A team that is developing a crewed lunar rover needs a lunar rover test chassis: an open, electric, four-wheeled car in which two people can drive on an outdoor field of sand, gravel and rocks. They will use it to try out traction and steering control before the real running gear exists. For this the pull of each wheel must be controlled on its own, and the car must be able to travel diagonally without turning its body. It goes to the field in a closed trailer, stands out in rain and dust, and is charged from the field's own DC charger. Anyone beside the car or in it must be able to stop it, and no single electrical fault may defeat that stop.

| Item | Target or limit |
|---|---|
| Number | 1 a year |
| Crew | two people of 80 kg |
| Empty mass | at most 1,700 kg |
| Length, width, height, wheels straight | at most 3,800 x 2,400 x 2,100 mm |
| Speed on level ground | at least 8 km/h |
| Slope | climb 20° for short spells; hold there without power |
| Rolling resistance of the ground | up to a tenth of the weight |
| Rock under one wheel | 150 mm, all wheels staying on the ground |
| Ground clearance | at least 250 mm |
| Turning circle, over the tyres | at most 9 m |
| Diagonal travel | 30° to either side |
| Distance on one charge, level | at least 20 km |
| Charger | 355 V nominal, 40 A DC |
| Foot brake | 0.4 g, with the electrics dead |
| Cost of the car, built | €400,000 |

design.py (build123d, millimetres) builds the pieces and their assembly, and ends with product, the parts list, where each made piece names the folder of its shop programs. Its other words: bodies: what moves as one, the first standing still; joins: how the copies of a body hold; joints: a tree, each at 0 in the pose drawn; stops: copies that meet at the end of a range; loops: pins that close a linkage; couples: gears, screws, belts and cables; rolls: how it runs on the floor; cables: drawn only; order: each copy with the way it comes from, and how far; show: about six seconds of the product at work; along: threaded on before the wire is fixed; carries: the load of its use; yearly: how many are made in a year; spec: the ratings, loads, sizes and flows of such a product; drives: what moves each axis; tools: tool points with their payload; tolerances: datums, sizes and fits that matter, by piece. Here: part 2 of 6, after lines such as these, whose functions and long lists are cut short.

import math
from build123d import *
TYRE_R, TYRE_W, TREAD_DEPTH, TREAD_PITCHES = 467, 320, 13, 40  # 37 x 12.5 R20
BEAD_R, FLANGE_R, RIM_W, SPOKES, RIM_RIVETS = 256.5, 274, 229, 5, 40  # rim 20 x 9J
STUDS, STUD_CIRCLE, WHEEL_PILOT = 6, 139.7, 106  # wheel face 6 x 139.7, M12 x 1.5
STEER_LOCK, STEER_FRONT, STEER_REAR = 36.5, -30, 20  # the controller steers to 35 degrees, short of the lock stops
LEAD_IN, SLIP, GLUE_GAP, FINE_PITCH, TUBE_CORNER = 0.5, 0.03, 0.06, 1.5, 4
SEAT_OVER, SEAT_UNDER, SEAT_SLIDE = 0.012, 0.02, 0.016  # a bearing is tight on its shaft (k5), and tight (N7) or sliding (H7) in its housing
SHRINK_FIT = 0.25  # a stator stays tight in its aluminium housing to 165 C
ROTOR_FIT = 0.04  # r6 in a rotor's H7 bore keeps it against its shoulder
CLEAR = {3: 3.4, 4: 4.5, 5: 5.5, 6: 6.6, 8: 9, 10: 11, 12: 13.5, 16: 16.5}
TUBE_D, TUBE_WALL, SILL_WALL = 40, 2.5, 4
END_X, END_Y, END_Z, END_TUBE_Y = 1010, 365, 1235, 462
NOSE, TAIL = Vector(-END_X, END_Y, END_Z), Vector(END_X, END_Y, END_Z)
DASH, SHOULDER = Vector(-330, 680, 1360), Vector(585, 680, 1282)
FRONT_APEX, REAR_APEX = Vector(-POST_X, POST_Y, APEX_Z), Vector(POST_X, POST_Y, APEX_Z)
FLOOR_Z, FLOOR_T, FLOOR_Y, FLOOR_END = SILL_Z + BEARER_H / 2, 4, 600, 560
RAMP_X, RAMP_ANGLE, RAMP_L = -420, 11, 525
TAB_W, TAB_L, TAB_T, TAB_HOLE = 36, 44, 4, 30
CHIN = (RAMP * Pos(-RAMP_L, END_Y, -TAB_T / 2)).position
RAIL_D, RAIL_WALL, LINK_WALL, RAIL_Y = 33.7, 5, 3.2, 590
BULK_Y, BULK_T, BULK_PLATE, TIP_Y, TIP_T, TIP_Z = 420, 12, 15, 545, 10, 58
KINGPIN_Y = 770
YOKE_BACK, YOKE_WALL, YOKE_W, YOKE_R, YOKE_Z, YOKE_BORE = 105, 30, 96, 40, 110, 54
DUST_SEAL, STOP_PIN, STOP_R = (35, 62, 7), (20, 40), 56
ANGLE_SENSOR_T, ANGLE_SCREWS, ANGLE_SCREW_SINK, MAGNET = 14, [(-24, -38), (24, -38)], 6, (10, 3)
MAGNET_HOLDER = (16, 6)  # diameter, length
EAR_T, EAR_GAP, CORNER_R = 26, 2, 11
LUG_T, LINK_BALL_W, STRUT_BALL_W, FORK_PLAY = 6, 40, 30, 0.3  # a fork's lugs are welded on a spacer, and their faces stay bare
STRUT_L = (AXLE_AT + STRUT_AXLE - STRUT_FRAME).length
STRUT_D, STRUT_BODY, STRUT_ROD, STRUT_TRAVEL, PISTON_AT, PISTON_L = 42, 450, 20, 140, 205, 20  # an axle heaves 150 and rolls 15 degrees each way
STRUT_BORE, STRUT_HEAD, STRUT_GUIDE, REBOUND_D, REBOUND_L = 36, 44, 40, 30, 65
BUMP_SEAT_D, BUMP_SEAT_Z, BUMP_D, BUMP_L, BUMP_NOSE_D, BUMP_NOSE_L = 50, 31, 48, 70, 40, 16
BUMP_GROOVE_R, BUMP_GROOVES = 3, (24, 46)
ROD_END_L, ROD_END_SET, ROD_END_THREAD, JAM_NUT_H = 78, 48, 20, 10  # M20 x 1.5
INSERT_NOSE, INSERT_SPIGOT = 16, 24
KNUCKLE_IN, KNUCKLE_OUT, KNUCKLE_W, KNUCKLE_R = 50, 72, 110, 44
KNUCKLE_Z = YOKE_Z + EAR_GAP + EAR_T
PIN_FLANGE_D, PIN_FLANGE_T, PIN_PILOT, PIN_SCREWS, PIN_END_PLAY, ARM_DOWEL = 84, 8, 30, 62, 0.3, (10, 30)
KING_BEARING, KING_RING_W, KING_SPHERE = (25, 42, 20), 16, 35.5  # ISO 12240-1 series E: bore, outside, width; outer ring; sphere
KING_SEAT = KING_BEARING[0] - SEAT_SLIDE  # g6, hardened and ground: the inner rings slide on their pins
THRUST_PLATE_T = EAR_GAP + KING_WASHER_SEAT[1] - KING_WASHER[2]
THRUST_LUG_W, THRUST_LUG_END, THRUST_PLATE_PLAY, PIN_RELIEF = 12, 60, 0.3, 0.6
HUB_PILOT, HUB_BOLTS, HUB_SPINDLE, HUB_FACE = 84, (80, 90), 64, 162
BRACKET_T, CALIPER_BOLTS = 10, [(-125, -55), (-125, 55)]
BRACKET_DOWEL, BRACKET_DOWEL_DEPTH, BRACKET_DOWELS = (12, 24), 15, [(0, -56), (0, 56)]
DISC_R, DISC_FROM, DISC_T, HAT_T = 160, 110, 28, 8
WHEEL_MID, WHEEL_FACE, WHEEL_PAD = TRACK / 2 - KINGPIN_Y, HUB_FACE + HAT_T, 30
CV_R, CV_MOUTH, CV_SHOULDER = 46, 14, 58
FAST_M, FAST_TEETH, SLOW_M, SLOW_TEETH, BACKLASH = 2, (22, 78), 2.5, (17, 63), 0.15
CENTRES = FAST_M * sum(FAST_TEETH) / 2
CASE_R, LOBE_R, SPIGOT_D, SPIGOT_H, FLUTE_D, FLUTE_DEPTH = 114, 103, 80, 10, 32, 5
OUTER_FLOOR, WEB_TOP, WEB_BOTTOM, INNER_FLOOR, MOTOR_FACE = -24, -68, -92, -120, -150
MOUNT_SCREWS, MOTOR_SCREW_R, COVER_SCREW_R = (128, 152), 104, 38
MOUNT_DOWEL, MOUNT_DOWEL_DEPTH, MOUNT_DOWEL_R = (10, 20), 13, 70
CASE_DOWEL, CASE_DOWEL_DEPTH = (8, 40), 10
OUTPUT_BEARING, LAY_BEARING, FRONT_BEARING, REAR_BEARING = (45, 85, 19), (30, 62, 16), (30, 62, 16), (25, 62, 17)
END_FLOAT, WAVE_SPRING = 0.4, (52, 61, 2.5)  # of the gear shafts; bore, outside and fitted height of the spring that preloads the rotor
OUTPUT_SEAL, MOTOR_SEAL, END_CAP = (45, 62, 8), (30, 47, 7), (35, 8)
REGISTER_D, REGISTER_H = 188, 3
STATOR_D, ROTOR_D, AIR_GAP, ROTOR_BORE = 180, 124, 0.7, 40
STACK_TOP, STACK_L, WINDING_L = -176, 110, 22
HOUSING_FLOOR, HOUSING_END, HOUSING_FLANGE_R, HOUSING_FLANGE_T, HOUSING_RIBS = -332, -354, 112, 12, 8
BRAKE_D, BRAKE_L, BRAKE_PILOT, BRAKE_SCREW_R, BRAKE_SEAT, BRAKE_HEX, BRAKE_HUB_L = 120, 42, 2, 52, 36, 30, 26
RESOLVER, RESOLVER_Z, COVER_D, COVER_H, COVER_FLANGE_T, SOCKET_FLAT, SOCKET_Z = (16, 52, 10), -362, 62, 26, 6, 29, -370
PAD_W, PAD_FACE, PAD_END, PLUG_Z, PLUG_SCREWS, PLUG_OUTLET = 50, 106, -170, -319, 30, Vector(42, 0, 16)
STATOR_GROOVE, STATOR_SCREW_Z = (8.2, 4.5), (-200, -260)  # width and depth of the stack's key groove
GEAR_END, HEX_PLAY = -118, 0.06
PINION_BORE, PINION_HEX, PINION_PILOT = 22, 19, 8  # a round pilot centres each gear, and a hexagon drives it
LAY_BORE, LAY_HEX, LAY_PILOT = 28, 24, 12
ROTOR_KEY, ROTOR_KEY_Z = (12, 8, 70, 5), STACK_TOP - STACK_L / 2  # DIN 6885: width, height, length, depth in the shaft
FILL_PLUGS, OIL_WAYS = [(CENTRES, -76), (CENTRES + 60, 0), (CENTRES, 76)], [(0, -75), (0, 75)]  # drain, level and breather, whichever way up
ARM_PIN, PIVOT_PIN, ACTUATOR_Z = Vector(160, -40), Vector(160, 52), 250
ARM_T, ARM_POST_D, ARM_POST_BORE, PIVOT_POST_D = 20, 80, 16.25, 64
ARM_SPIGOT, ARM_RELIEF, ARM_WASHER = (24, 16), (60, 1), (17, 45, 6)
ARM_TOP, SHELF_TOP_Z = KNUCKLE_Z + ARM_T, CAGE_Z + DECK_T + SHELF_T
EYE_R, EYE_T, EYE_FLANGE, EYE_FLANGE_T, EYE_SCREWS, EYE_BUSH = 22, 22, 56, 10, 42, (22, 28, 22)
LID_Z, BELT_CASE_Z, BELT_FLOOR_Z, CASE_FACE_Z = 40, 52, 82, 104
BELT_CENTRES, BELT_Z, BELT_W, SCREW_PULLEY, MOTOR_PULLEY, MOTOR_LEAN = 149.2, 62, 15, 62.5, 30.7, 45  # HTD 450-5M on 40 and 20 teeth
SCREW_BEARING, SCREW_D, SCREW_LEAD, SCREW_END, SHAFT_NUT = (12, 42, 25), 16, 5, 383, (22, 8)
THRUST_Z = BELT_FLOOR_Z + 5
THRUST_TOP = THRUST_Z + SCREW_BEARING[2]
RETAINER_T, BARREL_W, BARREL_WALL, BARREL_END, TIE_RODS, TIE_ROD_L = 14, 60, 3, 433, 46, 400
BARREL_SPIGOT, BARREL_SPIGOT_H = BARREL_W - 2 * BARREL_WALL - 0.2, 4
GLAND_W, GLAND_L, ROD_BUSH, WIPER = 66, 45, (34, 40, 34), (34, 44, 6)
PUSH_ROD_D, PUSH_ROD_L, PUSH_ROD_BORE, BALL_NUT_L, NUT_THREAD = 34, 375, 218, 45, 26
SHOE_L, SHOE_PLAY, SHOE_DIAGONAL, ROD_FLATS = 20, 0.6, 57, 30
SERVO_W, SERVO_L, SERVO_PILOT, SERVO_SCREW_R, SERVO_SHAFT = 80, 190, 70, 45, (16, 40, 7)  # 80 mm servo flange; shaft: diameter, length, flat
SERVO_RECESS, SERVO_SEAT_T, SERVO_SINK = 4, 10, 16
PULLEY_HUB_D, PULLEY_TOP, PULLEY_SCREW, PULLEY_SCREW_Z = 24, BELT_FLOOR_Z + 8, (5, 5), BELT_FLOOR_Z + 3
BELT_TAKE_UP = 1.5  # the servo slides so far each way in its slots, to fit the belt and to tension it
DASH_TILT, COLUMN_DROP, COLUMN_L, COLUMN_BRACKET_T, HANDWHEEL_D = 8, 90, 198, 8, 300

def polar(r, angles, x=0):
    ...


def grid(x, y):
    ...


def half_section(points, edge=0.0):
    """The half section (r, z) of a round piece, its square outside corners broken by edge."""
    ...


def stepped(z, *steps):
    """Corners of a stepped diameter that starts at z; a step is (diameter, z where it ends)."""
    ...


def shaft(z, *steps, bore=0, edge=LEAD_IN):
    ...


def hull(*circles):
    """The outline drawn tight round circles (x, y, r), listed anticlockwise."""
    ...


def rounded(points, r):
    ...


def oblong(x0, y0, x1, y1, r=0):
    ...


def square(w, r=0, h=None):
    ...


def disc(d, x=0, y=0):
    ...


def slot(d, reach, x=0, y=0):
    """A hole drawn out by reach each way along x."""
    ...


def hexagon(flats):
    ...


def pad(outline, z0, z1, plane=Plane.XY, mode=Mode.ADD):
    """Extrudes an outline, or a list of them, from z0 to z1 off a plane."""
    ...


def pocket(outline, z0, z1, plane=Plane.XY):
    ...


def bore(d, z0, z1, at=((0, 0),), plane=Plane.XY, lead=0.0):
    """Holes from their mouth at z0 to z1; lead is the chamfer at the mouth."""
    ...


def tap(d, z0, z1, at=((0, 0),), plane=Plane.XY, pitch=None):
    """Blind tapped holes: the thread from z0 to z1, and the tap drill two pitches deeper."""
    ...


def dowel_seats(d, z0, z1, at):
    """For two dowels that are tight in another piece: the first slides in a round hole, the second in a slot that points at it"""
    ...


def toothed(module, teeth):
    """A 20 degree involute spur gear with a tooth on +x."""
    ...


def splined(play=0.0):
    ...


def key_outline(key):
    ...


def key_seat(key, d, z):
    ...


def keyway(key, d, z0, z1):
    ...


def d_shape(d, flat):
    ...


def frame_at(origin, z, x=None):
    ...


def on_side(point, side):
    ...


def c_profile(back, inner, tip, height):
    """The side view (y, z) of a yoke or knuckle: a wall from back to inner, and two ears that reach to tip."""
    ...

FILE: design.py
def make_link_insert():
    spigot, end = RAIL_D - 2 * LINK_WALL - 0.3, INSERT_NOSE + INSERT_SPIGOT
    with BuildPart() as part:
        revolve(half_section([(ROD_END_THREAD / 2, 0), (15, 0), (RAIL_D / 2, 10), (RAIL_D / 2, INSERT_NOSE), (spigot / 2, INSERT_NOSE),
                              (spigot / 2, end - 1), (spigot / 2 - 1, end), (ROD_END_THREAD / 2, end)]), Axis.Z)
    return part.part


def eye_ring(r, width, ball):
    """The eye of a spherical joint; its bolt runs along y."""
    pad(disc(2 * r), -width / 2, width / 2, Plane.XZ)
    Sphere(ball / 2 + 0.05, rotation=(90, 0, 0), mode=Mode.SUBTRACT)


def joint_ball(ball, neck, hole, width, lead):
    with BuildPart() as part:
        Sphere(ball / 2)
        revolve(shaft(-width / 2, (neck, width / 2), edge=lead), Axis.Z)
        bore(hole, -width, width)
    return part.part


def make_rod_end():
    with BuildPart() as part:
        revolve(shaft(21, (15, 28), (ROD_END_THREAD, ROD_END_L)), Axis.Z)
        eye_ring(24, 16, 36)
    return part.part


def make_rod_end_ball():
    return joint_ball(36, 24, 16.1, LINK_BALL_W, 1)


def make_strut_ball():
    return joint_ball(26, 17, 12.1, STRUT_BALL_W, LEAD_IN)


def make_strut_body():
    """Its flat end meets the bump stop, and its rod guide the rebound stop; the piston reaches neither end of the bore."""
    outside, inside, rod, guide = STRUT_D / 2, STRUT_BORE / 2, STRUT_ROD / 2 + 0.05, STRUT_BODY - STRUT_GUIDE
    with BuildPart() as part:
        revolve(half_section([(0, 16), (5.5, 16), (5.5, 26), (outside, 38), (outside, STRUT_BODY - 1), (outside - 1, STRUT_BODY), (rod, STRUT_BODY),
                              (rod, guide), (inside, guide), (inside, STRUT_HEAD), (0, STRUT_HEAD)]), Axis.Z)
        eye_ring(20, 12, 26)
    return part.part


def make_strut_rod():
    """From the lower eye, over the bump stop's seat, up to the piston."""
    piston = STRUT_L - PISTON_AT - PISTON_L
    with BuildPart() as part:
        revolve(shaft(16, (11, 26), (BUMP_SEAT_D, BUMP_SEAT_Z), (STRUT_ROD, piston), (STRUT_BORE - 0.1, piston + PISTON_L)), Axis.Z)
        eye_ring(20, 12, 26)
    return part.part


def make_bump_stop():
    """Cellular polyurethane, tight on the foot of the strut's rod"""
    with BuildPart() as part:
        revolve(half_section([(STRUT_ROD / 2, 0), (BUMP_D / 2, 0), (BUMP_D / 2, BUMP_L - BUMP_NOSE_L), (BUMP_NOSE_D / 2, BUMP_L), (STRUT_ROD / 2, BUMP_L)]), Axis.Z)
        with Locations([(0, 0, z) for z in BUMP_GROOVES]):
            Torus(BUMP_D / 2, BUMP_GROOVE_R, mode=Mode.SUBTRACT)
    return part.part


def make_rebound_stop():
    """Solid polyurethane of 95 Shore A, tight on the rod under the piston"""
    return make_ring(STRUT_ROD, REBOUND_D, REBOUND_L)


# ================================================================ knuckle, hub and wheel

PIN_HOLES = polar(PIN_SCREWS / 2, range(45, 360, 90))
DOWEL_HOLES = polar(PIN_SCREWS / 2, range(0, 360, 90))
STUD_HOLES = polar(STUD_CIRCLE / 2, range(0, 360, 360 // STUDS))
HUB_FLANGE = KNUCKLE_OUT + BRACKET_T


def knuckle_side():
    return c_profile(KNUCKLE_OUT, KNUCKLE_IN, -KNUCKLE_R - 2, KNUCKLE_Z)


def knuckle_plan():
    """Each ear has two horns, which meet the yoke's stop pin at full lock."""
    notch = STOP_R - KNUCKLE_R
    reach = STEER_LOCK - 2 * math.degrees(math.asin((notch - STOP_PIN[0] / 2) / (2 * STOP_R)))
    half, horn = KNUCKLE_W / 2, -KNUCKLE_R - 1
    with BuildSketch() as sketch:
        add(hull((5 - half, horn + 5, 5), (half - 5, horn + 5, 5), (half, KNUCKLE_OUT, 0), (-half, KNUCKLE_OUT, 0)))
        SlotArc(Edge.make_three_point_arc(*polar(STOP_R, (270 - reach, 270, 270 + reach))), 2 * notch, mode=Mode.SUBTRACT)
    return sketch.face()


def make_knuckle():
    with BuildPart() as part:
        pad(knuckle_side(), -KNUCKLE_W / 2, KNUCKLE_W / 2, Plane.YZ)
        pad(knuckle_plan(), -KNUCKLE_Z, KNUCKLE_Z, mode=Mode.INTERSECT)
        bore(HUB_PILOT, -KNUCKLE_OUT, -KNUCKLE_IN, plane=Plane.XZ, lead=LEAD_IN)
        bore(CLEAR[12], -KNUCKLE_OUT, -KNUCKLE_IN, grid(*HUB_BOLTS), Plane.XZ)
        bore(BRACKET_DOWEL[0], -KNUCKLE_OUT, BRACKET_DOWEL_DEPTH - KNUCKLE_OUT, BRACKET_DOWELS, Plane.XZ)
        for way in (-1, 1):
            bore(PIN_PILOT, way * KNUCKLE_Z, way * YOKE_Z, lead=LEAD_IN)
            bore(10, way * KNUCKLE_Z, way * YOKE_Z, PIN_HOLES)
            bore(ARM_DOWEL[0], way * KNUCKLE_Z, way * (KNUCKLE_Z - ARM_DOWEL[1] / 2), DOWEL_HOLES)  # either ear may be the upper one
    return part.part


def make_thrust_plate():
    """Lies on the bare face of the knuckle's lower ear, centred by the king pin; its two lugs straddle the knuckle's wall. The thrust washer runs on its rolled face"""
    gap = KNUCKLE_W / 2 + THRUST_PLATE_PLAY
    side, foot = gap + THRUST_LUG_W, KNUCKLE_IN - CORNER_R - 1
    with BuildPart() as part:
        with BuildSketch() as sketch:
            add(hull((0, 0, YOKE_R), (side - CORNER_R, foot - THRUST_LUG_W, CORNER_R), (side, THRUST_LUG_END, 0),
                     (-side, THRUST_LUG_END, 0), (CORNER_R - side, foot - THRUST_LUG_W, CORNER_R)))
            add(oblong(-gap, foot, gap, KNUCKLE_OUT, 2), mode=Mode.SUBTRACT)
            fillet(sketch.vertices().group_by(Axis.Y)[-1], 4)
        extrude(amount=THRUST_PLATE_T / 2, both=True)
        bore(PIN_PILOT + THRUST_PLATE_PLAY, -THRUST_PLATE_T, THRUST_PLATE_T)
    return part.part


def make_king_ball():
    with BuildPart() as part:
        Sphere(KING_SPHERE / 2)
        pad(disc(KING_BEARING[1]), -KING_BEARING[2] / 2, KING_BEARING[2] / 2, mode=Mode.INTERSECT)
        bore(KING_BEARING[0], -KING_SPHERE, KING_SPHERE)
    return part.part


def make_king_race():
    with BuildPart() as part:
        revolve(shaft(-KING_RING_W / 2, (KING_BEARING[1], KING_RING_W / 2), edge=0.3), Axis.Z)
        Sphere(KING_SPHERE / 2 + 0.03, mode=Mode.SUBTRACT)
    return part.part


PIN_TIP = YOKE_Z - KING_BEARING[2] - 1


def king_pin(shoulder, flange):
    """The tapped hole in its head takes a puller."""
    with BuildPart() as part:
        revolve(shaft(PIN_TIP, (KING_SEAT, shoulder), (PIN_PILOT - 0.04, flange), (PIN_FLANGE_D, flange + PIN_FLANGE_T)), Axis.Z)
        bore(CLEAR[10], flange, flange + PIN_FLANGE_T, PIN_HOLES)
        tap(10, flange + PIN_FLANGE_T, flange - 8)
    return part.part


def make_lower_king_pin():
    """Its shoulder stays clear of the bearing, for the axle's weight rests on the thrust washer."""
    return king_pin(YOKE_Z + PIN_RELIEF, KNUCKLE_Z)


def make_upper_king_pin():
    with BuildPart() as part:
        add(king_pin(YOKE_Z + PIN_END_PLAY, ARM_TOP))
        bore(MAGNET_HOLDER[0], PIN_TIP, PIN_TIP + MAGNET_HOLDER[1])
    return part.part


def make_magnet_holder():
    """Keeps the sensor's magnet away from the king pin's steel, which would short its field"""
    with BuildPart() as part:
        revolve(shaft(0, (MAGNET_HOLDER[0] - GLUE_GAP, MAGNET_HOLDER[1])), Axis.Z)
        bore(MAGNET[0] + 0.1, 0, MAGNET[1])
    return part.part


def arm_outline():
    return hull((0, 0, 52), (ARM_PIN.X, ARM_PIN.Y, ARM_POST_D / 2 + 3))


def make_steering_arm():
    """Four fitted dowels take the steering torque into the knuckle, with which it is reamed as a pair. Both faces are milled, for they set the king pins' end play."""
    post = [(ARM_PIN.X, ARM_PIN.Y)]
    with BuildPart() as part:
        pad(arm_outline(), -ARM_T / 2, ARM_T / 2)
        bore(PIN_PILOT + 0.5, -ARM_T, ARM_T)
        bore(CLEAR[10], -ARM_T, ARM_T, PIN_HOLES)
        bore(ARM_DOWEL[0], -ARM_T, ARM_T, DOWEL_HOLES)
        for way in (-1, 1):  # either face may be the upper one
            bore(ARM_RELIEF[0], way * ARM_T / 2, way * (ARM_T / 2 - ARM_RELIEF[1]), post)
        bore(ARM_SPIGOT[0], -ARM_T, ARM_T, post)
    return part.part


def make_arm_post():
    """Its spigot takes the actuator's 10 kN. Drawn to 90 kN on the rim of its foot, it bears 1400 N m before it rocks; the peak is 920."""
    height, foot, hole, spigot = ACTUATOR_Z - LINK_BALL_W / 2 - ARM_TOP, ARM_POST_D / 2, ARM_POST_BORE / 2, (ARM_SPIGOT[0] - SLIP) / 2
    with BuildPart() as part:
        revolve(half_section([(hole, -ARM_SPIGOT[1]), (spigot - LEAD_IN, -ARM_SPIGOT[1]), (spigot, LEAD_IN - ARM_SPIGOT[1]), (spigot, 0),
                              (foot, 0), (foot, 18), (13, height), (hole, height)]), Axis.Z)
    return part.part


def make_caliper_bracket():
    """Two dowels take the brake's torque into the knuckle; its clamped faces stay bare."""
    x, y = (v / 2 for v in HUB_BOLTS)
    with BuildPart() as part:
        pad(hull((x, -y, 24), (x, y, 24), (*CALIPER_BOLTS[1], 18), (*CALIPER_BOLTS[0], 18)), 0, BRACKET_T)
        bore(HUB_PILOT + 0.4, 0, BRACKET_T)
        bore(CLEAR[12], 0, BRACKET_T, grid(*HUB_BOLTS) + CALIPER_BOLTS)
        dowel_seats(BRACKET_DOWEL[0], 0, BRACKET_T, BRACKET_DOWELS)
        bore(50, 0, BRACKET_T, [(-95, 0)])
    return part.part


def make_hub_housing():
    with BuildPart() as part:
        revolve(shaft(KNUCKLE_OUT - 12, (HUB_PILOT - 0.04, HUB_FLANGE), (92, HUB_FACE - 16)), Axis.Z)
        pad(square(HUB_BOLTS[0] + 26, 13, HUB_BOLTS[1] + 26), HUB_FLANGE, HUB_FLANGE + 14)
        bore(HUB_SPINDLE + 0.1, 0, HUB_FACE)
        bore(12, HUB_FLANGE, HUB_FLANGE + 14, grid(*HUB_BOLTS))
    return part.part


STUD_END = WHEEL_FACE + WHEEL_PAD + 16


def make_hub():
    with BuildPart() as part:
        revolve(shaft(CV_SHOULDER, (HUB_SPINDLE, HUB_FACE - 12), (170, HUB_FACE), (WHEEL_PILOT - 0.1, HUB_FACE + 20)), Axis.Z)
        pad([disc(12, *p) for p in STUD_HOLES], HUB_FACE, STUD_END)
        bore(80, HUB_FACE + 20, HUB_FACE)
        pocket(splined(), CV_SHOULDER, HUB_FACE)
    return part.part


def make_hub_nut():
    with BuildPart() as part:
        pad(disc(48), 0, 4)
        pad(hexagon(36), 4, 20)
        bore(24, 0, 20)
    return part.part


def make_brake_disc():
    top = DISC_FROM + DISC_T
    with BuildPart() as part:
        revolve(half_section([(87, DISC_FROM), (DISC_R, DISC_FROM), (DISC_R, top), (94, top), (94, WHEEL_FACE), (WHEEL_PILOT / 2, WHEEL_FACE), (WHEEL_PILOT / 2, HUB_FACE), (87, HUB_FACE)]), Axis.Z)
        pocket([Rot(0, 0, a) * oblong(100, -9, DISC_R + 1, 9) for a in range(0, 360, 15)], DISC_FROM + 9, top - 9)  # vanes
        bore(12.5, HUB_FACE, WHEEL_FACE, STUD_HOLES)
    return part.part


CALIPER_PORT = Vector(-165, 0, HUB_FLANGE + 4)


def make_caliper():
    with BuildPart() as part:
        pad(hull((-130, -72, 22), (-130, 72, 22), (-158, 58, 22), (-170, 0, 22), (-158, -58, 22)), HUB_FLANGE + 14, DISC_FROM + DISC_T + 22)
        fillet(part.edges().group_by(Axis.Z)[-1], 8)
        pad([disc(30, *p) for p in CALIPER_BOLTS], HUB_FLANGE, HUB_FLANGE + 14)
        pad(disc(12, CALIPER_PORT.X), CALIPER_PORT.Z, HUB_FLANGE + 14)
        bore(2 * DISC_R + 6, DISC_FROM - 0.3, DISC_FROM + DISC_T + 0.3)  # the pads are drawn with the body
        bore(12, HUB_FLANGE, HUB_FLANGE + 20, CALIPER_BOLTS)
    return part.part


def make_cv_bell():
    """The outer race of the constant-velocity joint, with its splined stub."""
    with BuildPart() as part:
        Sphere(CV_R)
        split(bisect_by=Plane.XY.offset(-CV_MOUTH))
        pad(disc(56), 30, CV_SHOULDER)
        pad(splined(0.03), CV_SHOULDER, HUB_FACE - 2)
        pad(disc(24), HUB_FACE - 2, HUB_FACE + 24)
        with BuildPart(mode=Mode.SUBTRACT):
            Sphere(39.5)
            pad([Rot(0, 0, a) * oblong(15, -10.5, 41, 10.5) for a in range(0, 360, 60)], -40, 40, mode=Mode.INTERSECT)
        Sphere(30, mode=Mode.SUBTRACT)
    return part.part


SHAFT_END = BULK_Y + WEB_TOP - KINGPIN_Y


def make_half_shaft():
    """With the joint's inner race and its six balls, which are drawn as one"""
    with BuildPart() as part:
        Sphere(29.7)
        with Locations(polar(31.5, range(0, 360, 60))):
            Sphere(7)
        revolve(shaft(SHAFT_END + 75, (26, -92), (DUST_SEAL[0], -73), (24, -20)), Axis.Z)
        pad(splined(0.08), SHAFT_END, SHAFT_END + 75)
    return part.part


def make_cv_boot():
    inner, outer = CV_R + 0.4, CV_R + 2.4
    on = lambda r, a: (r * math.sin(math.radians(a)), -r * math.cos(math.radians(a)))
    with BuildPart() as part:
        with BuildSketch(Plane.XZ):
            with BuildLine():
                ThreePointArc(on(inner, 100), on(inner, 70), on(inner, 36))
                Polyline(on(inner, 36), (22, -47), (12, -64), (12, -72), (15, -72), (15, -66), (24, -63), (21, -58), (30, -54), (27, -49), (35, -44), on(outer, 46))
                ThreePointArc(on(outer, 46), on(outer, 70), on(outer, 100))
                Line(on(outer, 100), on(inner, 100))
            make_face()
        revolve(axis=Axis.Z)
    return part.part


def spoke_section(radius, half, back, front):
    side = [(half - 5, back), (half, front - 7), (half - 9, front), (3, front)]
    return Plane.YZ.offset(radius) * rounded([*side, (0, front - 3), *((-y, z) for y, z in reversed(side))], 0).face()


def make_rim():
    """z = 0 is the wheel's middle plane."""
    half, face = RIM_W / 2, WHEEL_FACE - WHEEL_MID
    lip, front = half + 12, half - 12
    with BuildPart() as part:
        revolve(half_section([(FLANGE_R, -lip), (FLANGE_R, -half), (BEAD_R, -half), (BEAD_R, -85), (249, -70), (249, 10), (238, 25), (238, 60), (BEAD_R, 85), (BEAD_R, half),
                              (FLANGE_R, half), (FLANGE_R, lip - 3), (FLANGE_R - 4, lip), (258, lip - 2), (250, half), (247, front - 8), (222, front - 8), (222, 72), (232, 60), (232, 22),
                              (243, 8), (243, -72), (250, -87), (250, -half - 2), (258, -lip)]), Axis.Z)
        revolve(half_section([(WHEEL_PILOT / 2, face), (92, face), (98, front - 6), (92, front), (85, front), (85, face + WHEEL_PAD), (WHEEL_PILOT / 2, face + WHEEL_PAD)]), Axis.Z)
        for turn in (Rot(0, 0, k * 360 / SPOKES) for k in range(SPOKES)):
            loft([turn * spoke_section(87, 31, 58, front - 2), turn * spoke_section(241, 44, 84, front + 4)], ruled=True)
        step = 360 / RIM_RIVETS
        pad([disc(9, *p) for p in polar(234, [k * step for k in range(RIM_RIVETS) if k % (RIM_RIVETS // SPOKES) in (2, 3, 4, 5, 6)])], front - 8, front - 3)
        bore(13, face, face + WHEEL_PAD, STUD_HOLES)
    return part.part


def make_tyre():
    half, base, bead = TYRE_W / 2, TYRE_R - TREAD_DEPTH, RIM_W / 2
    wall = [(FLANGE_R + 1, bead), (342, half - 3), (405, half - 6)]
    liner = [(FLANGE_R + 1, bead - 18), (335, half - 18), (395, half - 17), (base - 22, 108)]
    other = lambda points: [(r, -z) for r, z in points]
    centre_block = [(-29, 13), (2, -2), (29, 13), (62, 62), (33, 77), (6, 62)]
    shoulder_block = [(-27, 92), (-3, 78), (29, 92), (25, half + 5), (-31, half + 5)]
    with BuildPart(mode=Mode.PRIVATE) as blocks:
        pad([rounded(centre_block, 0), rounded(shoulder_block, 0)], 400, TYRE_R + 2, Plane.YZ)
        side_view = [(TYRE_R + 1, -9), (TYRE_R + 1, 66), (TYRE_R - 9, 126), (TYRE_R - 24, 147), (416, half - 2), (408, 142), (base - 14, 104), (base - 9, -9)]
        pad(rounded(side_view, 0), -80, 80, Plane.XZ, Mode.INTERSECT)
        pad(Rot(0, 0, 180) * disc(2 * TYRE_R), -TYRE_W, TYRE_W, mode=Mode.INTERSECT)
    with BuildPart() as part:
        with BuildSketch(Plane.XZ):
            with BuildLine():
                for outside, inside in ((wall, liner), (other(wall), other(liner))):
                    ThreePointArc(*outside)
                    Polyline(*inside)
                    Polyline(outside[0], (BEAD_R, outside[0][1]), (BEAD_R, inside[0][1]), inside[0])
                Polyline(wall[-1], (base - 8, 122), (base, 60), (base, -60), (base - 8, -122), other(wall)[-1])
                Line(liner[-1], other(liner)[-1])
            make_face()
        revolve(axis=Axis.Z)
        step = 360 / TREAD_PITCHES
        add([block.rotate(Axis.X, 180 * flip).rotate(Axis.Z, (k + flip / 2 + 0.15) * step) for k in range(TREAD_PITCHES) for flip in (0, 1) for block in blocks.solids()], clean=False)
    return part.part


def make_hub_cap():
    with BuildPart() as part:
        revolve(half_section([(50, -10), (WHEEL_PILOT / 2, -10), (WHEEL_PILOT / 2, 0), (55, 0), (52, 46), (44, 54), (36, 54), (33, 50), (28, 56), (0, 59), (0, 47), (49, 42)]), Axis.Z)
    return part.part


def make_wheel_nut():
    with BuildPart() as part:
        pad(disc(23), 0, 4)
        pad(hexagon(19), 4, 24)
        revolve(half_section([(0, 24), (9, 24), (7, 30), (0, 33)]), Axis.Z)
        bore(12, 0, 22)
    return part.part


# ================================================================ drive unit

CASE_SCREWS = polar(CASE_R - 14, (90, 160, 200, 270)) + polar(LOBE_R - 10, (-80, -25, 25, 80), CENTRES)
CASE_DOWELS = [(14 - CASE_R, 0), (CENTRES + LOBE_R - 10, 0)]
MOTOR_SCREWS = polar(MOTOR_SCREW_R, [(k + 0.5) * 360 / HOUSING_RIBS for k in range(HOUSING_RIBS)])
COVER_SCREWS, MOTOR_BRAKE_SCREWS = polar(COVER_SCREW_R, (60, 180, 300)), polar(BRAKE_SCREW_R, (0, 120, 240))

HOUSING_PAD = Plane((-PAD_FACE, 0, 0), x_dir=(0, 0, 1), z_dir=(-1, 0, 0))  # its x is the motor's z
PLUG_HOLES, STATOR_SCREWS = [(PLUG_Z + x, y) for x, y in grid(PLUG_SCREWS, PLUG_SCREWS)], [(z, 0) for z in STATOR_SCREW_Z]
LAY = [(CENTRES, 0)]
ROTOR_BEARING_Z = MOTOR_FACE + REGISTER_H
STACK_END = STACK_TOP - STACK_L


def case_outline():
    """Flutes between the screws leave cooling ribs on the side that faces out."""
    flutes = polar(CASE_R - FLUTE_DEPTH + FLUTE_D / 2, [90 + (k + 0.5) * 180 / HOUSING_RIBS for k in range(HOUSING_RIBS)])
    return hull((0, 0, CASE_R), (CENTRES, 0, LOBE_R)) - [disc(FLUTE_D, *p) for p in flutes]


def make_output_case():
    with BuildPart() as part:
        pad(case_outline(), WEB_TOP, 0)
        revolve(shaft(-2, (SPIGOT_D - SLIP, SPIGOT_H), edge=1), Axis.Z)
        pocket(hull((0, 0, 86), (CENTRES, 0, 36)), WEB_TOP, OUTER_FLOOR)
        for (_, outside, width), at in ((OUTPUT_BEARING, [(0, 0)]), (LAY_BEARING, LAY)):
            bore(outside + SEAT_SLIDE, OUTER_FLOOR, OUTER_FLOOR + width, at, lead=LEAD_IN)
            bore(outside - 10, OUTER_FLOOR, OUTER_FLOOR + width + 1, at)
        bore(OUTPUT_SEAL[1], SPIGOT_H, SPIGOT_H - OUTPUT_SEAL[2], lead=LEAD_IN)
        bore(OUTPUT_SEAL[1] - 8, SPIGOT_H, OUTER_FLOOR)
        bore(CLEAR[8], 0, WEB_TOP, CASE_SCREWS)
        bore(15, 0, -20, CASE_SCREWS)
        bore(CASE_DOWEL[0], WEB_TOP, WEB_TOP + CASE_DOWEL_DEPTH, CASE_DOWELS)
        tap(12, 0, -26, grid(*MOUNT_SCREWS))
        bore(MOUNT_DOWEL[0], 0, -MOUNT_DOWEL_DEPTH, [(0, MOUNT_DOWEL_R)])
    return part.part


def make_gear_web():
    with BuildPart() as part:
        pad(case_outline(), WEB_BOTTOM, WEB_TOP)
        for (_, outside, width), at in ((OUTPUT_BEARING, [(0, 0)]), (LAY_BEARING, LAY)):
            bore(outside + SEAT_SLIDE, WEB_TOP, WEB_TOP - width - END_FLOAT, at, lead=LEAD_IN)
            bore(outside - 10, WEB_TOP, WEB_BOTTOM, at)
        bore(20, WEB_TOP, WEB_BOTTOM, OIL_WAYS)  # oil passes between the stages below, air above
        bore(CLEAR[8], WEB_TOP, WEB_BOTTOM, CASE_SCREWS)
        dowel_seats(CASE_DOWEL[0], WEB_TOP, WEB_BOTTOM, CASE_DOWELS)
    return part.part


def make_input_case():
    with BuildPart() as part:
        pad(case_outline(), MOTOR_FACE, WEB_BOTTOM)
        pocket(hull((0, 0, 86), (CENTRES, 0, 83)), WEB_BOTTOM, INNER_FLOOR)
        bore(42, INNER_FLOOR, INNER_FLOOR - 12, LAY)
        bore(MOTOR_SEAL[1], INNER_FLOOR, INNER_FLOOR - MOTOR_SEAL[2], lead=LEAD_IN)
        bore(MOTOR_SEAL[1] - 7, INNER_FLOOR, MOTOR_FACE)
        bore(REGISTER_D, MOTOR_FACE, ROTOR_BEARING_Z, lead=LEAD_IN)
        bore(FRONT_BEARING[1] + SEAT_SLIDE, ROTOR_BEARING_Z, ROTOR_BEARING_Z + FRONT_BEARING[2], lead=LEAD_IN)
        bore(FRONT_BEARING[1] - 10, ROTOR_BEARING_Z, ROTOR_BEARING_Z + FRONT_BEARING[2] + 1)
        dowel_seats(CASE_DOWEL[0], WEB_BOTTOM, WEB_BOTTOM - CASE_DOWEL_DEPTH, CASE_DOWELS)
        tap(8, WEB_BOTTOM, WEB_BOTTOM - 21, CASE_SCREWS)
        tap(6, MOTOR_FACE, MOTOR_FACE + 15, MOTOR_SCREWS)
        bore(12, MOTOR_FACE, INNER_FLOOR, FILL_PLUGS)
        tap(10, CENTRES + LOBE_R, CENTRES + LOBE_R - 20, [(0, (MOTOR_FACE + INNER_FLOOR) / 2)], Plane.YZ)  # for a lifting eye
    return part.part


HOUSING_SKIN = [(HOUSING_FLANGE_R, MOTOR_FACE - HOUSING_FLANGE_T), (98.5, MOTOR_FACE - HOUSING_FLANGE_T), (95, HOUSING_END + 22), (88, HOUSING_END)]


def housing_ribs():
    """Cooling ribs between the flange screws, and a shorter one on each side of them; on the outer side, a pad for the plug."""
    top, step = MOTOR_FACE - HOUSING_FLANGE_T + 1, 360 / HOUSING_RIBS
    ribs = [(0, 12, 110, 104, HOUSING_END + 26), (-11, 7, 106, 100, STACK_END + 50), (11, 7, 106, 100, STACK_END + 50)]
    for k in range(HOUSING_RIBS):
        for offset, width, tip, low_tip, end in ribs if k * step != 180 else [(0, PAD_W, PAD_FACE + 5.5, PAD_FACE + 2, HOUSING_END + 12)]:
            thin = width / 2 - (top - end) * math.tan(math.radians(1))
            turn = Rot(0, 0, k * step + offset)
            loft([turn * Pos(0, 0, top) * oblong(88, -width / 2, tip, width / 2).face(), turn * Pos(0, 0, end) * oblong(88, -thin, low_tip, thin).face()], ruled=True)


def make_motor_housing():
    register = (REGISTER_D - 0.15) / 2
    with BuildPart() as part:
        revolve(half_section([(0, ROTOR_BEARING_Z - 0.5), (register, ROTOR_BEARING_Z - 0.5), (register, MOTOR_FACE), (HOUSING_FLANGE_R, MOTOR_FACE), *HOUSING_SKIN, (0, HOUSING_END)]), Axis.Z)
        housing_ribs()
        pocket(oblong(HOUSING_END, -PAD_W, PAD_END, PAD_W), 0, 10, HOUSING_PAD)
        pocket(disc(3 * HOUSING_FLANGE_R) - disc(2 * HOUSING_FLANGE_R), MOTOR_FACE, MOTOR_FACE - HOUSING_FLANGE_T - 1.4)  # the flange is turned
        bore(STATOR_D - SHRINK_FIT, ROTOR_BEARING_Z - 0.5, STACK_END, lead=1)
        bore(STATOR_D - 4, STACK_END, HOUSING_FLOOR + BRAKE_PILOT)
        bore(BRAKE_D, HOUSING_FLOOR + BRAKE_PILOT, HOUSING_FLOOR, lead=LEAD_IN)
        bore(REAR_BEARING[1] + SEAT_SLIDE, HOUSING_END, HOUSING_FLOOR, lead=LEAD_IN)
        bore(CLEAR[6], MOTOR_FACE, MOTOR_FACE - HOUSING_FLANGE_T, MOTOR_SCREWS)
        bore(CLEAR[6], HOUSING_END, HOUSING_FLOOR, MOTOR_BRAKE_SCREWS)
        tap(5, HOUSING_END, HOUSING_END + 12, COVER_SCREWS)
        bore(20, 0, -24, [(PLUG_Z, 0)], HOUSING_PAD)
        tap(5, 0, -13, PLUG_HOLES, HOUSING_PAD)
        bore(8, 0, -24, STATOR_SCREWS, HOUSING_PAD)
    return part.part


def make_resolver_cover():
    """Its spigot bears on the wave spring. The socket sits in its side, clear of the shaft's end."""
    end, flange, spigot = HOUSING_END - COVER_H, HOUSING_END - COVER_FLANGE_T, HOUSING_FLOOR - REAR_BEARING[2] - WAVE_SPRING[2]
    with BuildPart() as part:
        revolve(shaft(end, (COVER_D, flange), (88, HOUSING_END), (REAR_BEARING[1] - SLIP, spigot)), Axis.Z)
        bore(RESOLVER[1] + GLUE_GAP, spigot, RESOLVER_Z, lead=LEAD_IN)
        bore(RESOLVER[1] - 6, spigot, end + 3)
        pocket(oblong(SOCKET_FLAT, -COVER_D / 2, COVER_D, COVER_D / 2), end, flange - 1)
        bore(12, SOCKET_FLAT, 0, [(0, SOCKET_Z)], Plane.YZ)
        bore(CLEAR[5], HOUSING_END, flange, COVER_SCREWS)
    return part.part


def make_wave_spring():
    """Drawn 0.3 higher than it sits."""
    inside, outside, height = WAVE_SPRING
    strip, pitch = 0.6, (inside + outside) / 8
    wave = lambda lift: [(k * pitch, lift + (k % 2) * (height + 0.3 - strip)) for k in range(-3, 4)]
    with BuildPart() as part:
        with BuildSketch(Plane.XZ):
            with BuildLine():
                for lift in (0, strip):
                    Spline(*wave(lift), tangents=[(1, 0)] * 7)
                for end in (0, -1):
                    Line(wave(0)[end], wave(strip)[end])
            make_face()
        extrude(amount=outside, both=True)
        pad(disc(outside) - disc(inside), -1, height + 1, mode=Mode.INTERSECT)
    return part.part


def make_motor_brake():
    """Its springs, armature and coil are drawn as one with the body"""
    with BuildPart() as part:
        revolve(shaft(0, (BRAKE_D - 0.05, BRAKE_L), bore=BRAKE_SEAT + 3), Axis.Z)
        bore(REAR_BEARING[1] + 2, 0, 1)
        bore(BRAKE_SEAT + 12.1, 3, BRAKE_HUB_L - 1)
        bore(6, 0, 12, MOTOR_BRAKE_SCREWS)
    return part.part


def make_brake_hub():
    with BuildPart() as part:
        pad(disc(BRAKE_SEAT + 12) - hexagon(BRAKE_HEX), 3.05, BRAKE_HUB_L - 1.05)
    return part.part


def make_stator():
    inner = ROTOR_D + 2 * AIR_GAP
    with BuildPart() as part:
        pad(disc(STATOR_D) - disc(inner), STACK_END, STACK_TOP)
        revolve(half_section([(66, STACK_END - WINDING_L), (85, STACK_END - WINDING_L), (85, STACK_TOP + WINDING_L), (66, STACK_TOP + WINDING_L)], 5), Axis.Z)
        pocket(Pos(-STATOR_D / 2, 0) * square(2 * STATOR_GROOVE[1], 0, STATOR_GROOVE[0]), STACK_END, STACK_TOP)
    return part.part


def make_rotor():
    with BuildPart() as part:
        pad(disc(ROTOR_D) - disc(ROTOR_BORE), STACK_END, STACK_TOP)
        keyway(ROTOR_KEY, ROTOR_BORE, STACK_END, STACK_TOP)
    return part.part


PINION_TOP = GEAR_END + 24


def make_rotor_shaft():
    with BuildPart() as part:
        revolve(shaft(RESOLVER_Z - 1, (RESOLVER[0] - GLUE_GAP, RESOLVER_Z + RESOLVER[2]), (20, HOUSING_FLOOR - REAR_BEARING[2]),
                      (REAR_BEARING[0] + SEAT_OVER, HOUSING_FLOOR), (BRAKE_SEAT, STACK_END), (ROTOR_BORE + ROTOR_FIT, STACK_TOP), (48, STACK_TOP + 6),
                      (37, ROTOR_BEARING_Z), (FRONT_BEARING[0] + SEAT_OVER, GEAR_END), (PINION_BORE - SLIP, PINION_TOP - 0.5)), Axis.Z)
        pocket(disc(PINION_BORE + 1) - hexagon(PINION_HEX - HEX_PLAY), GEAR_END + PINION_PILOT, PINION_TOP)
        pocket(disc(BRAKE_SEAT + 1) - hexagon(BRAKE_HEX - HEX_PLAY), HOUSING_FLOOR, HOUSING_FLOOR + BRAKE_HUB_L)
        key_seat(ROTOR_KEY, ROTOR_BORE, ROTOR_KEY_Z)
        tap(6, PINION_TOP - 0.5, PINION_TOP - 16)
    return part.part


def make_motor_pinion():
    with BuildPart() as part:
        pad(toothed(FAST_M, FAST_TEETH[0]), GEAR_END, PINION_TOP)
        bore(PINION_BORE, GEAR_END, GEAR_END + PINION_PILOT + 1, lead=LEAD_IN)
        pocket(hexagon(PINION_HEX), GEAR_END, PINION_TOP)
    return part.part


LAY_WHEEL_Z, LAY_PINION_Z, OUTPUT_WHEEL_Z = (GEAR_END + 2, PINION_TOP - 2), (WEB_TOP + 2, OUTER_FLOOR - 2), (WEB_TOP + 4, OUTER_FLOOR - 4)
LAY_SHOULDER, LAY_SEAT, OUTPUT_SEAT = WEB_TOP - LAY_BEARING[2], LAY_BEARING[0] + SEAT_OVER, OUTPUT_BEARING[0] + SEAT_OVER


def make_lay_wheel():
    with BuildPart() as part:
        pad(toothed(FAST_M, FAST_TEETH[1]), *LAY_WHEEL_Z)
        revolve(shaft(GEAR_END, (40, LAY_SHOULDER)), Axis.Z)
        bore(LAY_BORE, LAY_SHOULDER, LAY_SHOULDER - LAY_PILOT - 1, lead=LEAD_IN)
        pocket(hexagon(LAY_HEX), GEAR_END, LAY_SHOULDER)
    return part.part


def make_layshaft():
    with BuildPart() as part:
        revolve(shaft(GEAR_END + 0.5, (LAY_BORE - SLIP, LAY_SHOULDER + 0.5), (LAY_SEAT, WEB_TOP), (35.5, OUTER_FLOOR), (LAY_SEAT, OUTER_FLOOR + LAY_BEARING[2] - 0.5)), Axis.Z)
        pad(toothed(SLOW_M, SLOW_TEETH[0]), *LAY_PINION_Z)
        pocket(disc(LAY_BORE + 1) - hexagon(LAY_HEX - HEX_PLAY), LAY_SHOULDER - LAY_PILOT, GEAR_END)
        tap(6, GEAR_END + 0.5, GEAR_END + 16)
    return part.part


OUTPUT_END = WEB_TOP - OUTPUT_BEARING[2]


def make_output_gear():
    with BuildPart() as part:
        revolve(shaft(OUTPUT_END, (OUTPUT_SEAT, WEB_TOP), (54, OUTER_FLOOR), (OUTPUT_SEAT, SPIGOT_H + 1)), Axis.Z)
        pad(toothed(SLOW_M, SLOW_TEETH[1]), *OUTPUT_WHEEL_Z)
        pocket(splined(), OUTPUT_END, SPIGOT_H + 1)
        bore(END_CAP[0], OUTPUT_END, OUTPUT_END + END_CAP[1], lead=LEAD_IN)
    return part.part


def make_sealing_cap():
    """Keeps the oil out of the splined bore; its rubber skin is oversize."""
    d, height = END_CAP
    with BuildPart() as part:
        revolve(shaft(0, (d + 0.2, height)), Axis.Z)
        bore(d - 4, 0, height - 2)
    return part.part


def make_end_washer():
    with BuildPart() as part:
        pad(disc(34) - disc(CLEAR[6]), 0, 3)
    return part.part


def make_motor_plug():
    """For the phases, the brake and the thermistor, whose leads lie in the ring of room behind the winding; its own lead leaves along x."""
    with BuildPart() as part:
        pad(square(PLUG_SCREWS + 10, 5), 0, 5)
        revolve(shaft(-16, (19, 0), (28, PLUG_OUTLET.Z + 13)), Axis.Z)
        pad(disc(20, 0, PLUG_OUTLET.Z), 0, PLUG_OUTLET.X, Plane.YZ)
        bore(CLEAR[5], 0, 5, grid(PLUG_SCREWS, PLUG_SCREWS))
    return part.part


def make_signal_socket():
    with BuildPart() as part:
        pad(disc(12), -5, 0)
        pad(hexagon(15), 0, 4)
        pad(disc(13), 4, 10)
    return part.part


def make_oil_plug():
    with BuildPart() as part:
        pad(disc(12), -12, 0)
        pad(disc(19), 0, 2)
        pad(hexagon(15), 2, 9)
    return part.part


def make_breather():
    with BuildPart() as part:
        pad(disc(12), -12, 0)
        pad(hexagon(17), 0, 6)
        revolve(shaft(6, (11, 9), (18, 19), edge=1), Axis.Z)
    return part.part


# ================================================================ steering actuator

LID_SCREWS = [(-22, -37.5), (-22, 37.5), (65, -44), (65, 44), (BELT_CENTRES + 28, -30), (BELT_CENTRES + 28, 30)]
diamond = lambda w, x=0: polar(w / math.sqrt(2), range(0, 360, 90), x)  # a square pattern, seen in the leaning belt case
MOTOR_AXIS, SERVO_SLOTS = [(BELT_CENTRES, 0)], polar(SERVO_SCREW_R, range(0, 360, 90), BELT_CENTRES)
BARREL_Z, SCREW_TAIL = CASE_FACE_Z + RETAINER_T, BELT_Z - 1 - SHAFT_NUT[1]


def belt_case_outline():
    return hull((0, 0, 51), (BELT_CENTRES, 0, 56))


def make_belt_case():
    with BuildPart() as part:
        pad(belt_case_outline(), BELT_CASE_Z, CASE_FACE_Z)
        pocket(hull((0, 0, 37), (BELT_CENTRES, 0, 26)), BELT_CASE_Z, BELT_FLOOR_Z)
        bore(SCREW_BEARING[1] - SEAT_UNDER, CASE_FACE_Z, THRUST_Z, lead=LEAD_IN)
        bore(SCREW_BEARING[1] - 7, CASE_FACE_Z, BELT_FLOOR_Z)
        pocket(slot(SERVO_PILOT, BELT_TAKE_UP, BELT_CENTRES), CASE_FACE_Z, CASE_FACE_Z - SERVO_RECESS)
        bore(44, CASE_FACE_Z, BELT_FLOOR_Z, MOTOR_AXIS)
        pocket([slot(CLEAR[6], BELT_TAKE_UP, *p) for p in SERVO_SLOTS], CASE_FACE_Z, CASE_FACE_Z - SERVO_SEAT_T)
        bore(SERVO_SINK, BELT_CASE_Z, CASE_FACE_Z - SERVO_SEAT_T, SERVO_SLOTS)
        tap(6, CASE_FACE_Z, CASE_FACE_Z - 14, diamond(TIE_RODS))
        tap(6, BELT_CASE_Z, BELT_CASE_Z + 16, LID_SCREWS)
    return part.part


def make_belt_lid():
    with BuildPart() as part:
        pad(belt_case_outline(), 0, BELT_CASE_Z - LID_Z)
        bore(CLEAR[6], 0, BELT_CASE_Z - LID_Z, LID_SCREWS)
        bore(6, 0, BELT_CASE_Z - LID_Z, diamond(EYE_SCREWS))
    return part.part


def eye_outline():
    half = EYE_FLANGE / 2
    return hull((0, 0, EYE_R), (half, LID_Z - EYE_FLANGE_T, 0), (half, LID_Z, 0), (-half, LID_Z, 0), (-half, LID_Z - EYE_FLANGE_T, 0))


def make_actuator_eye():
    """Its pin runs along y."""
    with BuildPart() as part:
        pad(square(EYE_FLANGE), LID_Z - EYE_FLANGE_T, LID_Z)
        pad(eye_outline(), -EYE_T / 2, EYE_T / 2, Plane.XZ)
        bore(EYE_BUSH[1], EYE_T / 2, -EYE_T / 2, plane=Plane.XZ, lead=LEAD_IN)
        bore(CLEAR[6], LID_Z, LID_Z - EYE_FLANGE_T, grid(EYE_SCREWS, EYE_SCREWS))
    return part.part


def make_bearing_retainer():
    """Centred on the screw's bearing; its spigot centres the barrel, and that the gland."""
    with BuildPart() as part:
        pad(square(BARREL_W + 2, 4), 0, RETAINER_T)
        revolve(shaft(RETAINER_T - 1, (BARREL_SPIGOT, RETAINER_T + BARREL_SPIGOT_H)), Axis.Z)
        bore(SCREW_BEARING[1] + SEAT_SLIDE, 0, THRUST_TOP - CASE_FACE_Z, lead=LEAD_IN)
        bore(SCREW_BEARING[1] - 7, 0, RETAINER_T + BARREL_SPIGOT_H)
        bore(CLEAR[6], 0, RETAINER_T, grid(TIE_RODS, TIE_RODS))
    return part.part


def make_barrel():
    with BuildPart() as part:
        pad(square(BARREL_W, TUBE_CORNER) - square(BARREL_W - 2 * BARREL_WALL, TUBE_CORNER - BARREL_WALL), BARREL_Z, BARREL_END)
    return part.part


def make_rod_gland():
    with BuildPart() as part:
        pad(square(GLAND_W, 6), 0, GLAND_L)
        revolve(shaft(-BARREL_SPIGOT_H, (BARREL_SPIGOT, 1)), Axis.Z)
        bore(WIPER[1], GLAND_L, GLAND_L - WIPER[2], lead=LEAD_IN)
        bore(ROD_BUSH[1], GLAND_L - WIPER[2], GLAND_L - WIPER[2] - ROD_BUSH[2], lead=LEAD_IN)
        bore(PUSH_ROD_D + 1.5, GLAND_L, -BARREL_SPIGOT_H)
        bore(CLEAR[6], GLAND_L, 0, grid(TIE_RODS, TIE_RODS))
    return part.part


def make_push_rod():
    with BuildPart() as part:
        revolve(shaft(0, (PUSH_ROD_D - 0.06, PUSH_ROD_L), edge=1), Axis.Z)
        tap(NUT_THREAD, 0, 15, pitch=FINE_PITCH)
        bore(SCREW_D + 2, 0, PUSH_ROD_BORE)
        tap(ROD_END_THREAD, PUSH_ROD_L, PUSH_ROD_L - 34, pitch=FINE_PITCH)
        pocket(disc(PUSH_ROD_D + 1) - square(ROD_FLATS, 0, 2 * PUSH_ROD_D), 0, SHOE_L + 0.1)
    return part.part


def make_guide_shoe():
    """Sits on the push rod's flats and slides in the square barrel, between the tie rods, so that the screw can't turn its nut."""
    with BuildPart() as part:
        with BuildSketch() as sketch:
            add(square(BARREL_W - 2 * BARREL_WALL - SHOE_PLAY))
            Rectangle(SHOE_DIAGONAL, SHOE_DIAGONAL, rotation=45, mode=Mode.INTERSECT)
            with BuildSketch(mode=Mode.SUBTRACT) as hole:
                Circle(PUSH_ROD_D / 2 + 1)
                Rectangle(ROD_FLATS + 0.08, 2 * PUSH_ROD_D, mode=Mode.INTERSECT)
                fillet(hole.vertices(), 5)
        extrude(sketch.sketch, SHOE_L)
    return part.part


def make_shaft_nut():
    d, height = SHAFT_NUT
    with BuildPart() as part:
        revolve(shaft(0, (d, height), bore=SCREW_BEARING[0], edge=0), Axis.Z)
        pocket([Rot(0, 0, a) * oblong(d / 2 - 2, -1.5, d, 1.5) for a in range(0, 360, 90)], 0, height)
    return part.part


def make_ball_screw():
    with BuildPart() as part:
        revolve(shaft(SCREW_TAIL, (SCREW_BEARING[0], THRUST_TOP), (SCREW_D, SCREW_END)), Axis.Z)
        pocket(oblong(5, -6, 7, 6), SCREW_TAIL, BELT_FLOOR_Z)
    return part.part


def make_ball_nut():
    with BuildPart() as part:
        revolve(shaft(-BALL_NUT_L, (33, 0), (NUT_THREAD, 12), bore=SCREW_D + 0.1), Axis.Z)
    return part.part


def make_screw_pulley():
    with BuildPart() as part:
        revolve(shaft(BELT_Z - 1, (SCREW_PULLEY, BELT_Z + BELT_W + 1), (20, THRUST_Z)), Axis.Z)
        pocket(d_shape(SCREW_BEARING[0], 5), BELT_Z - 1, BELT_FLOOR_Z)
        bore(SCREW_BEARING[0], BELT_FLOOR_Z, CASE_FACE_Z)
    return part.part


def make_motor_pulley():
    """Slides on by hand to the end of the shaft's flat, which drives it; a set screw on that flat keeps it there."""
    with BuildPart() as part:
        revolve(shaft(BELT_Z - 2, (36, BELT_Z - 0.5), (MOTOR_PULLEY, BELT_Z + BELT_W + 0.5), (36, BELT_Z + BELT_W + 2), (PULLEY_HUB_D, PULLEY_TOP), edge=0), Axis.Z)
        pocket(d_shape(SERVO_SHAFT[0] + SLIP, SERVO_SHAFT[2] + SLIP / 2), BELT_Z - 2, PULLEY_TOP)
        bore(PULLEY_SCREW[0], PULLEY_HUB_D / 2, 0, [(0, PULLEY_SCREW_Z)], Plane.YZ)
    return part.part


def make_belt():
    with BuildPart() as part:
        pad(hull((0, 0, SCREW_PULLEY / 2 + 2), (BELT_CENTRES, 0, MOTOR_PULLEY / 2 + 2)) - hull((0, 0, SCREW_PULLEY / 2), (BELT_CENTRES, 0, MOTOR_PULLEY / 2)), BELT_Z, BELT_Z + BELT_W)
    return part.part


SERVO_PORT, SERVO_SENSOR_PORT = Vector(0, SERVO_W / 2 + 22, SERVO_L - 60), Vector(0, 0, SERVO_L + 10)
SERVO_SCREWS = polar(SERVO_SCREW_R, range(45, 360, 90))


def make_servo_motor():
    """With its holding brake, encoder and drive in the rear part; z = 0 is the flange."""
    with BuildPart() as part:
        pad(square(SERVO_W, 8), 0, SERVO_L)
        pocket([Rot(0, 0, a) * oblong(25, 25, SERVO_W, SERVO_W, 4) for a in range(0, 360, 90)], 10, SERVO_L)
        pocket([Rot(0, 0, a) * oblong(SERVO_W / 2 - 2, y - 2, SERVO_W, y + 2) for a in range(0, 360, 90) for y in (-12, 0, 12)], 20, 100)
        pad(disc(SERVO_PILOT - 0.04), -3, 0)
        pad(oblong(-20, 0, 20, SERVO_W / 2 + 12, 3), 108, SERVO_L - 8)
        pad([disc(16, 0, z) for z in (SERVO_PORT.Z, SERVO_PORT.Z + 32)], 0, -SERVO_PORT.Y, Plane.XZ)
        pad(disc(12), SERVO_L, SERVO_SENSOR_PORT.Z)
        bore(SERVO_SHAFT[0] + 3.1, -3, 60)
        bore(6, 0, 10, SERVO_SCREWS)
    return part.part


def make_servo_shaft():
    d, length, flat = SERVO_SHAFT
    with BuildPart() as part:
        pad(d_shape(d, flat), -length, PULLEY_TOP - CASE_FACE_Z)
        pad(disc(d), PULLEY_TOP - CASE_FACE_Z, -3)
        pad(disc(d + 3), -3, 59.9)
    return part.part


# ================================================================ standard parts

CAP_HEAD = {3: (5.5, 2.5), 4: (7, 3), 5: (8.5, 4), 6: (10, 5), 8: (13, 6), 10: (16, 8), 12: (18, 10)}  # ISO 4762: head, key
HEX_HEAD = {6: (10, 4), 8: (13, 5.3), 12: (18, 7.5), 16: (24, 10), 20: (30, 12.5)}  # flats, head
LOCK_NUT = {6: (5.2, 7), 8: (6.8, 9.2), 12: (10.8, 14.4), 16: (14.8, 19.6)}  # hexagon, overall
HV_HEAD, HV_THREAD, PIVOT_BOLT_L = {12: (22, 8), 16: (27, 10)}, {12: 23, 16: 28}, {12: 65, 16: 80}  # EN 14399-4, whose short thread leaves plain shank in both lugs of a fork


def make_cap_screw(d, length):
    with BuildPart() as part:
        revolve(shaft(-length, (d, 0), (CAP_HEAD[d][0], d), edge=0), Axis.Z)
        pocket(hexagon(CAP_HEAD[d][1]), d, 0.45 * d)
    return part.part


def make_countersunk_screw(d, length):
    head = 1.12 * d  # ISO 10642: the head's radius
    with BuildPart() as part:
        revolve(half_section([(0, -length), (d / 2, -length), (d / 2, d / 2 - head), (head, 0), (0, 0)]), Axis.Z)
        pocket(hexagon(CAP_HEAD[d][1] - 1), 0, -0.4 * d)
    return part.part


def make_set_screw(d, length):
    with BuildPart() as part:
        revolve(shaft(-length, (d, 0)), Axis.Z)
        pocket(hexagon(d / 2), 0, -0.4 * length)
    return part.part


def make_hex_bolt(d, length, heads=HEX_HEAD):
    with BuildPart() as part:
        pad(disc(d), -length, 0)
        pad(hexagon(heads[d][0]), 0, heads[d][1])
    return part.part


def make_lock_nut(d):
    with BuildPart() as part:
        pad(hexagon(HEX_HEAD[d][0]), 0, LOCK_NUT[d][0])
        pad(disc(0.9 * HEX_HEAD[d][0]), *LOCK_NUT[d])
        bore(d, 0, LOCK_NUT[d][1])
    return part.part


def make_thin_nut(d):
    with BuildPart() as part:
        pad(hexagon(HEX_HEAD[d][0]) - disc(d), 0, d / 2)
    return part.part


def make_washer(inside, outside, thickness):
    with BuildPart() as part:
        pad(disc(outside) - disc(inside), 0, thickness)
    return part.part


def make_ring(inside, outside, width):
    """A bush, seal, band or resolver ring."""
    with BuildPart() as part:
        revolve(shaft(0, (outside, width), bore=inside, edge=0.3), Axis.Z)
    return part.part


def rolling_row(inside, outside, width, play=0.0):
    """The inner ring's land, and the balls or rollers that run on it and hold the outer ring; they are drawn as one"""
    land = inside + 0.32 * (outside - inside) + 2 * play
    return stepped(0, (land, 0.3 * width - play), (land + 0.36 * (outside - inside), 0.7 * width + play), (land, width))


def make_inner_ring(inside, outside, width):
    with BuildPart() as part:
        revolve(half_section([(inside / 2, 0), *rolling_row(inside, outside, width), (inside / 2, width)], 0.3), Axis.Z)
    return part.part


def make_outer_ring(inside, outside, width):
    with BuildPart() as part:
        revolve(half_section([(outside / 2, 0), *rolling_row(inside, outside, width, 0.05), (outside / 2, width)], 0.3), Axis.Z)
    return part.part


def make_pin(d, z0, z1):
    with BuildPart() as part:
        revolve(shaft(z0, (d, z1)), Axis.Z)
    return part.part


def make_key(key):
    with BuildPart() as part:
        pad(key_outline(key), 0, key[1], Plane.YZ)
    return part.part


# ================================================================ panels

TAB_REACH, PANEL_EDGE, FLOOR_TOP = TUBE_D / 2 + TAB_HOLE, TUBE_D / 2 + 6, FLOOR_Z + FLOOR_T
TAIL_X = END_X - TAB_T / 2


def between(top, bottom, facing):
    """The plane through two cross tubes: x from the first to the second."""
    down = on_side(bottom - top, 0)
    normal = down.cross(Vector(0, 1, 0))
    return frame_at(on_side(top, 0), normal * math.copysign(1, normal.dot(Vector(facing))), down), down.length


def triangle(a, b, c, side):
    """The plane of three nodes: x from a to b, y toward c."""
    a, b, c = (on_side(p, side) for p in (a, b, c))
    return frame_at(a, (b - a).cross(c - a), b - a)


SHELF, SHELF_L = between(SHOULDER, TAIL, (0, 0, 1))
NOSE_PANEL, NOSE_L = between(NOSE, CHIN, (1, 0, 0))
DASH_PANEL = Pos(on_side(DASH, 0)) * Rot(0, 90 - DASH_TILT, 0)
# A tab is (x, y of its hole in the panel's plane, the direction in which it leaves its tube).
SHELF_TABS = [(TAB_REACH, y, 0) for y in (-300, 300)] + [(SHELF_L - TAB_REACH, y, 180) for y in (-220, 220)]
NOSE_TABS = [(x, y, a) for x, a in ((TAB_REACH, 0), (NOSE_L - TAB_REACH, 180)) for y in (-240, 240)]
DASH_TABS = [(TAB_REACH, y, 0) for y in (-480, -170, 170, 480)]
RAMP_TABS = [(TAB_REACH - RAMP_L, y, 0) for y in (-100, 100, 260)]
SIDE_TABS = [(x, TAB_REACH, 90) for x in (150, 420)]
NOSE_ANGLE = (DASH - NOSE).get_angle(FRONT_APEX - NOSE)
LADDER_TABS = [(355, TAB_REACH, 90), (*tuple(Vector(420, -TAB_REACH).rotate(Axis.Z, NOSE_ANGLE))[:2], NOSE_ANGLE - 90)]
LADDER_WAY = Vector(*LADDER_TABS[1][:2]) - Vector(*LADDER_TABS[0][:2])
RECEIVER_TAB = (590, TAB_REACH, 90)
spots = lambda tabs: [t[:2] for t in tabs]
shifted = lambda points, x, y: [(p[0] + x, p[1] + y) for p in points]

# Bought boxes: length, width, height; their tapped holes; and the sockets (x, y, d) that reach through the panel under them.
INVERTER, INVERTER_SCREWS = (190, 240, 70), grid(160, 210)
INVERTER_PORTS = [(45, -60, 26), (45, 0, 14), (-40, 60, 24), (-40, -10, 14), (-40, -50, 14)]  # motor, resolver, supply, CAN in, CAN out
NOSE_INVERTERS, BAY_INVERTERS = [(195, y) for y in (-135, 135)], [(745, y) for y in (-150, 150)]
LOGGER, LOGGER_SCREWS, LOGGER_AT = (185, 520, 190), grid(120, 420), (165, -175)
TETHER_BOX, TETHER_SCREWS, TETHER_AT = (56, 150, 115), [(0, -50), (0, 50)], (305, -15)
ATTITUDE_BOX, ATTITUDE_SCREWS, ATTITUDE_AT = (140, 180, 70), [(0, -65), (0, 65)], (260, 240)
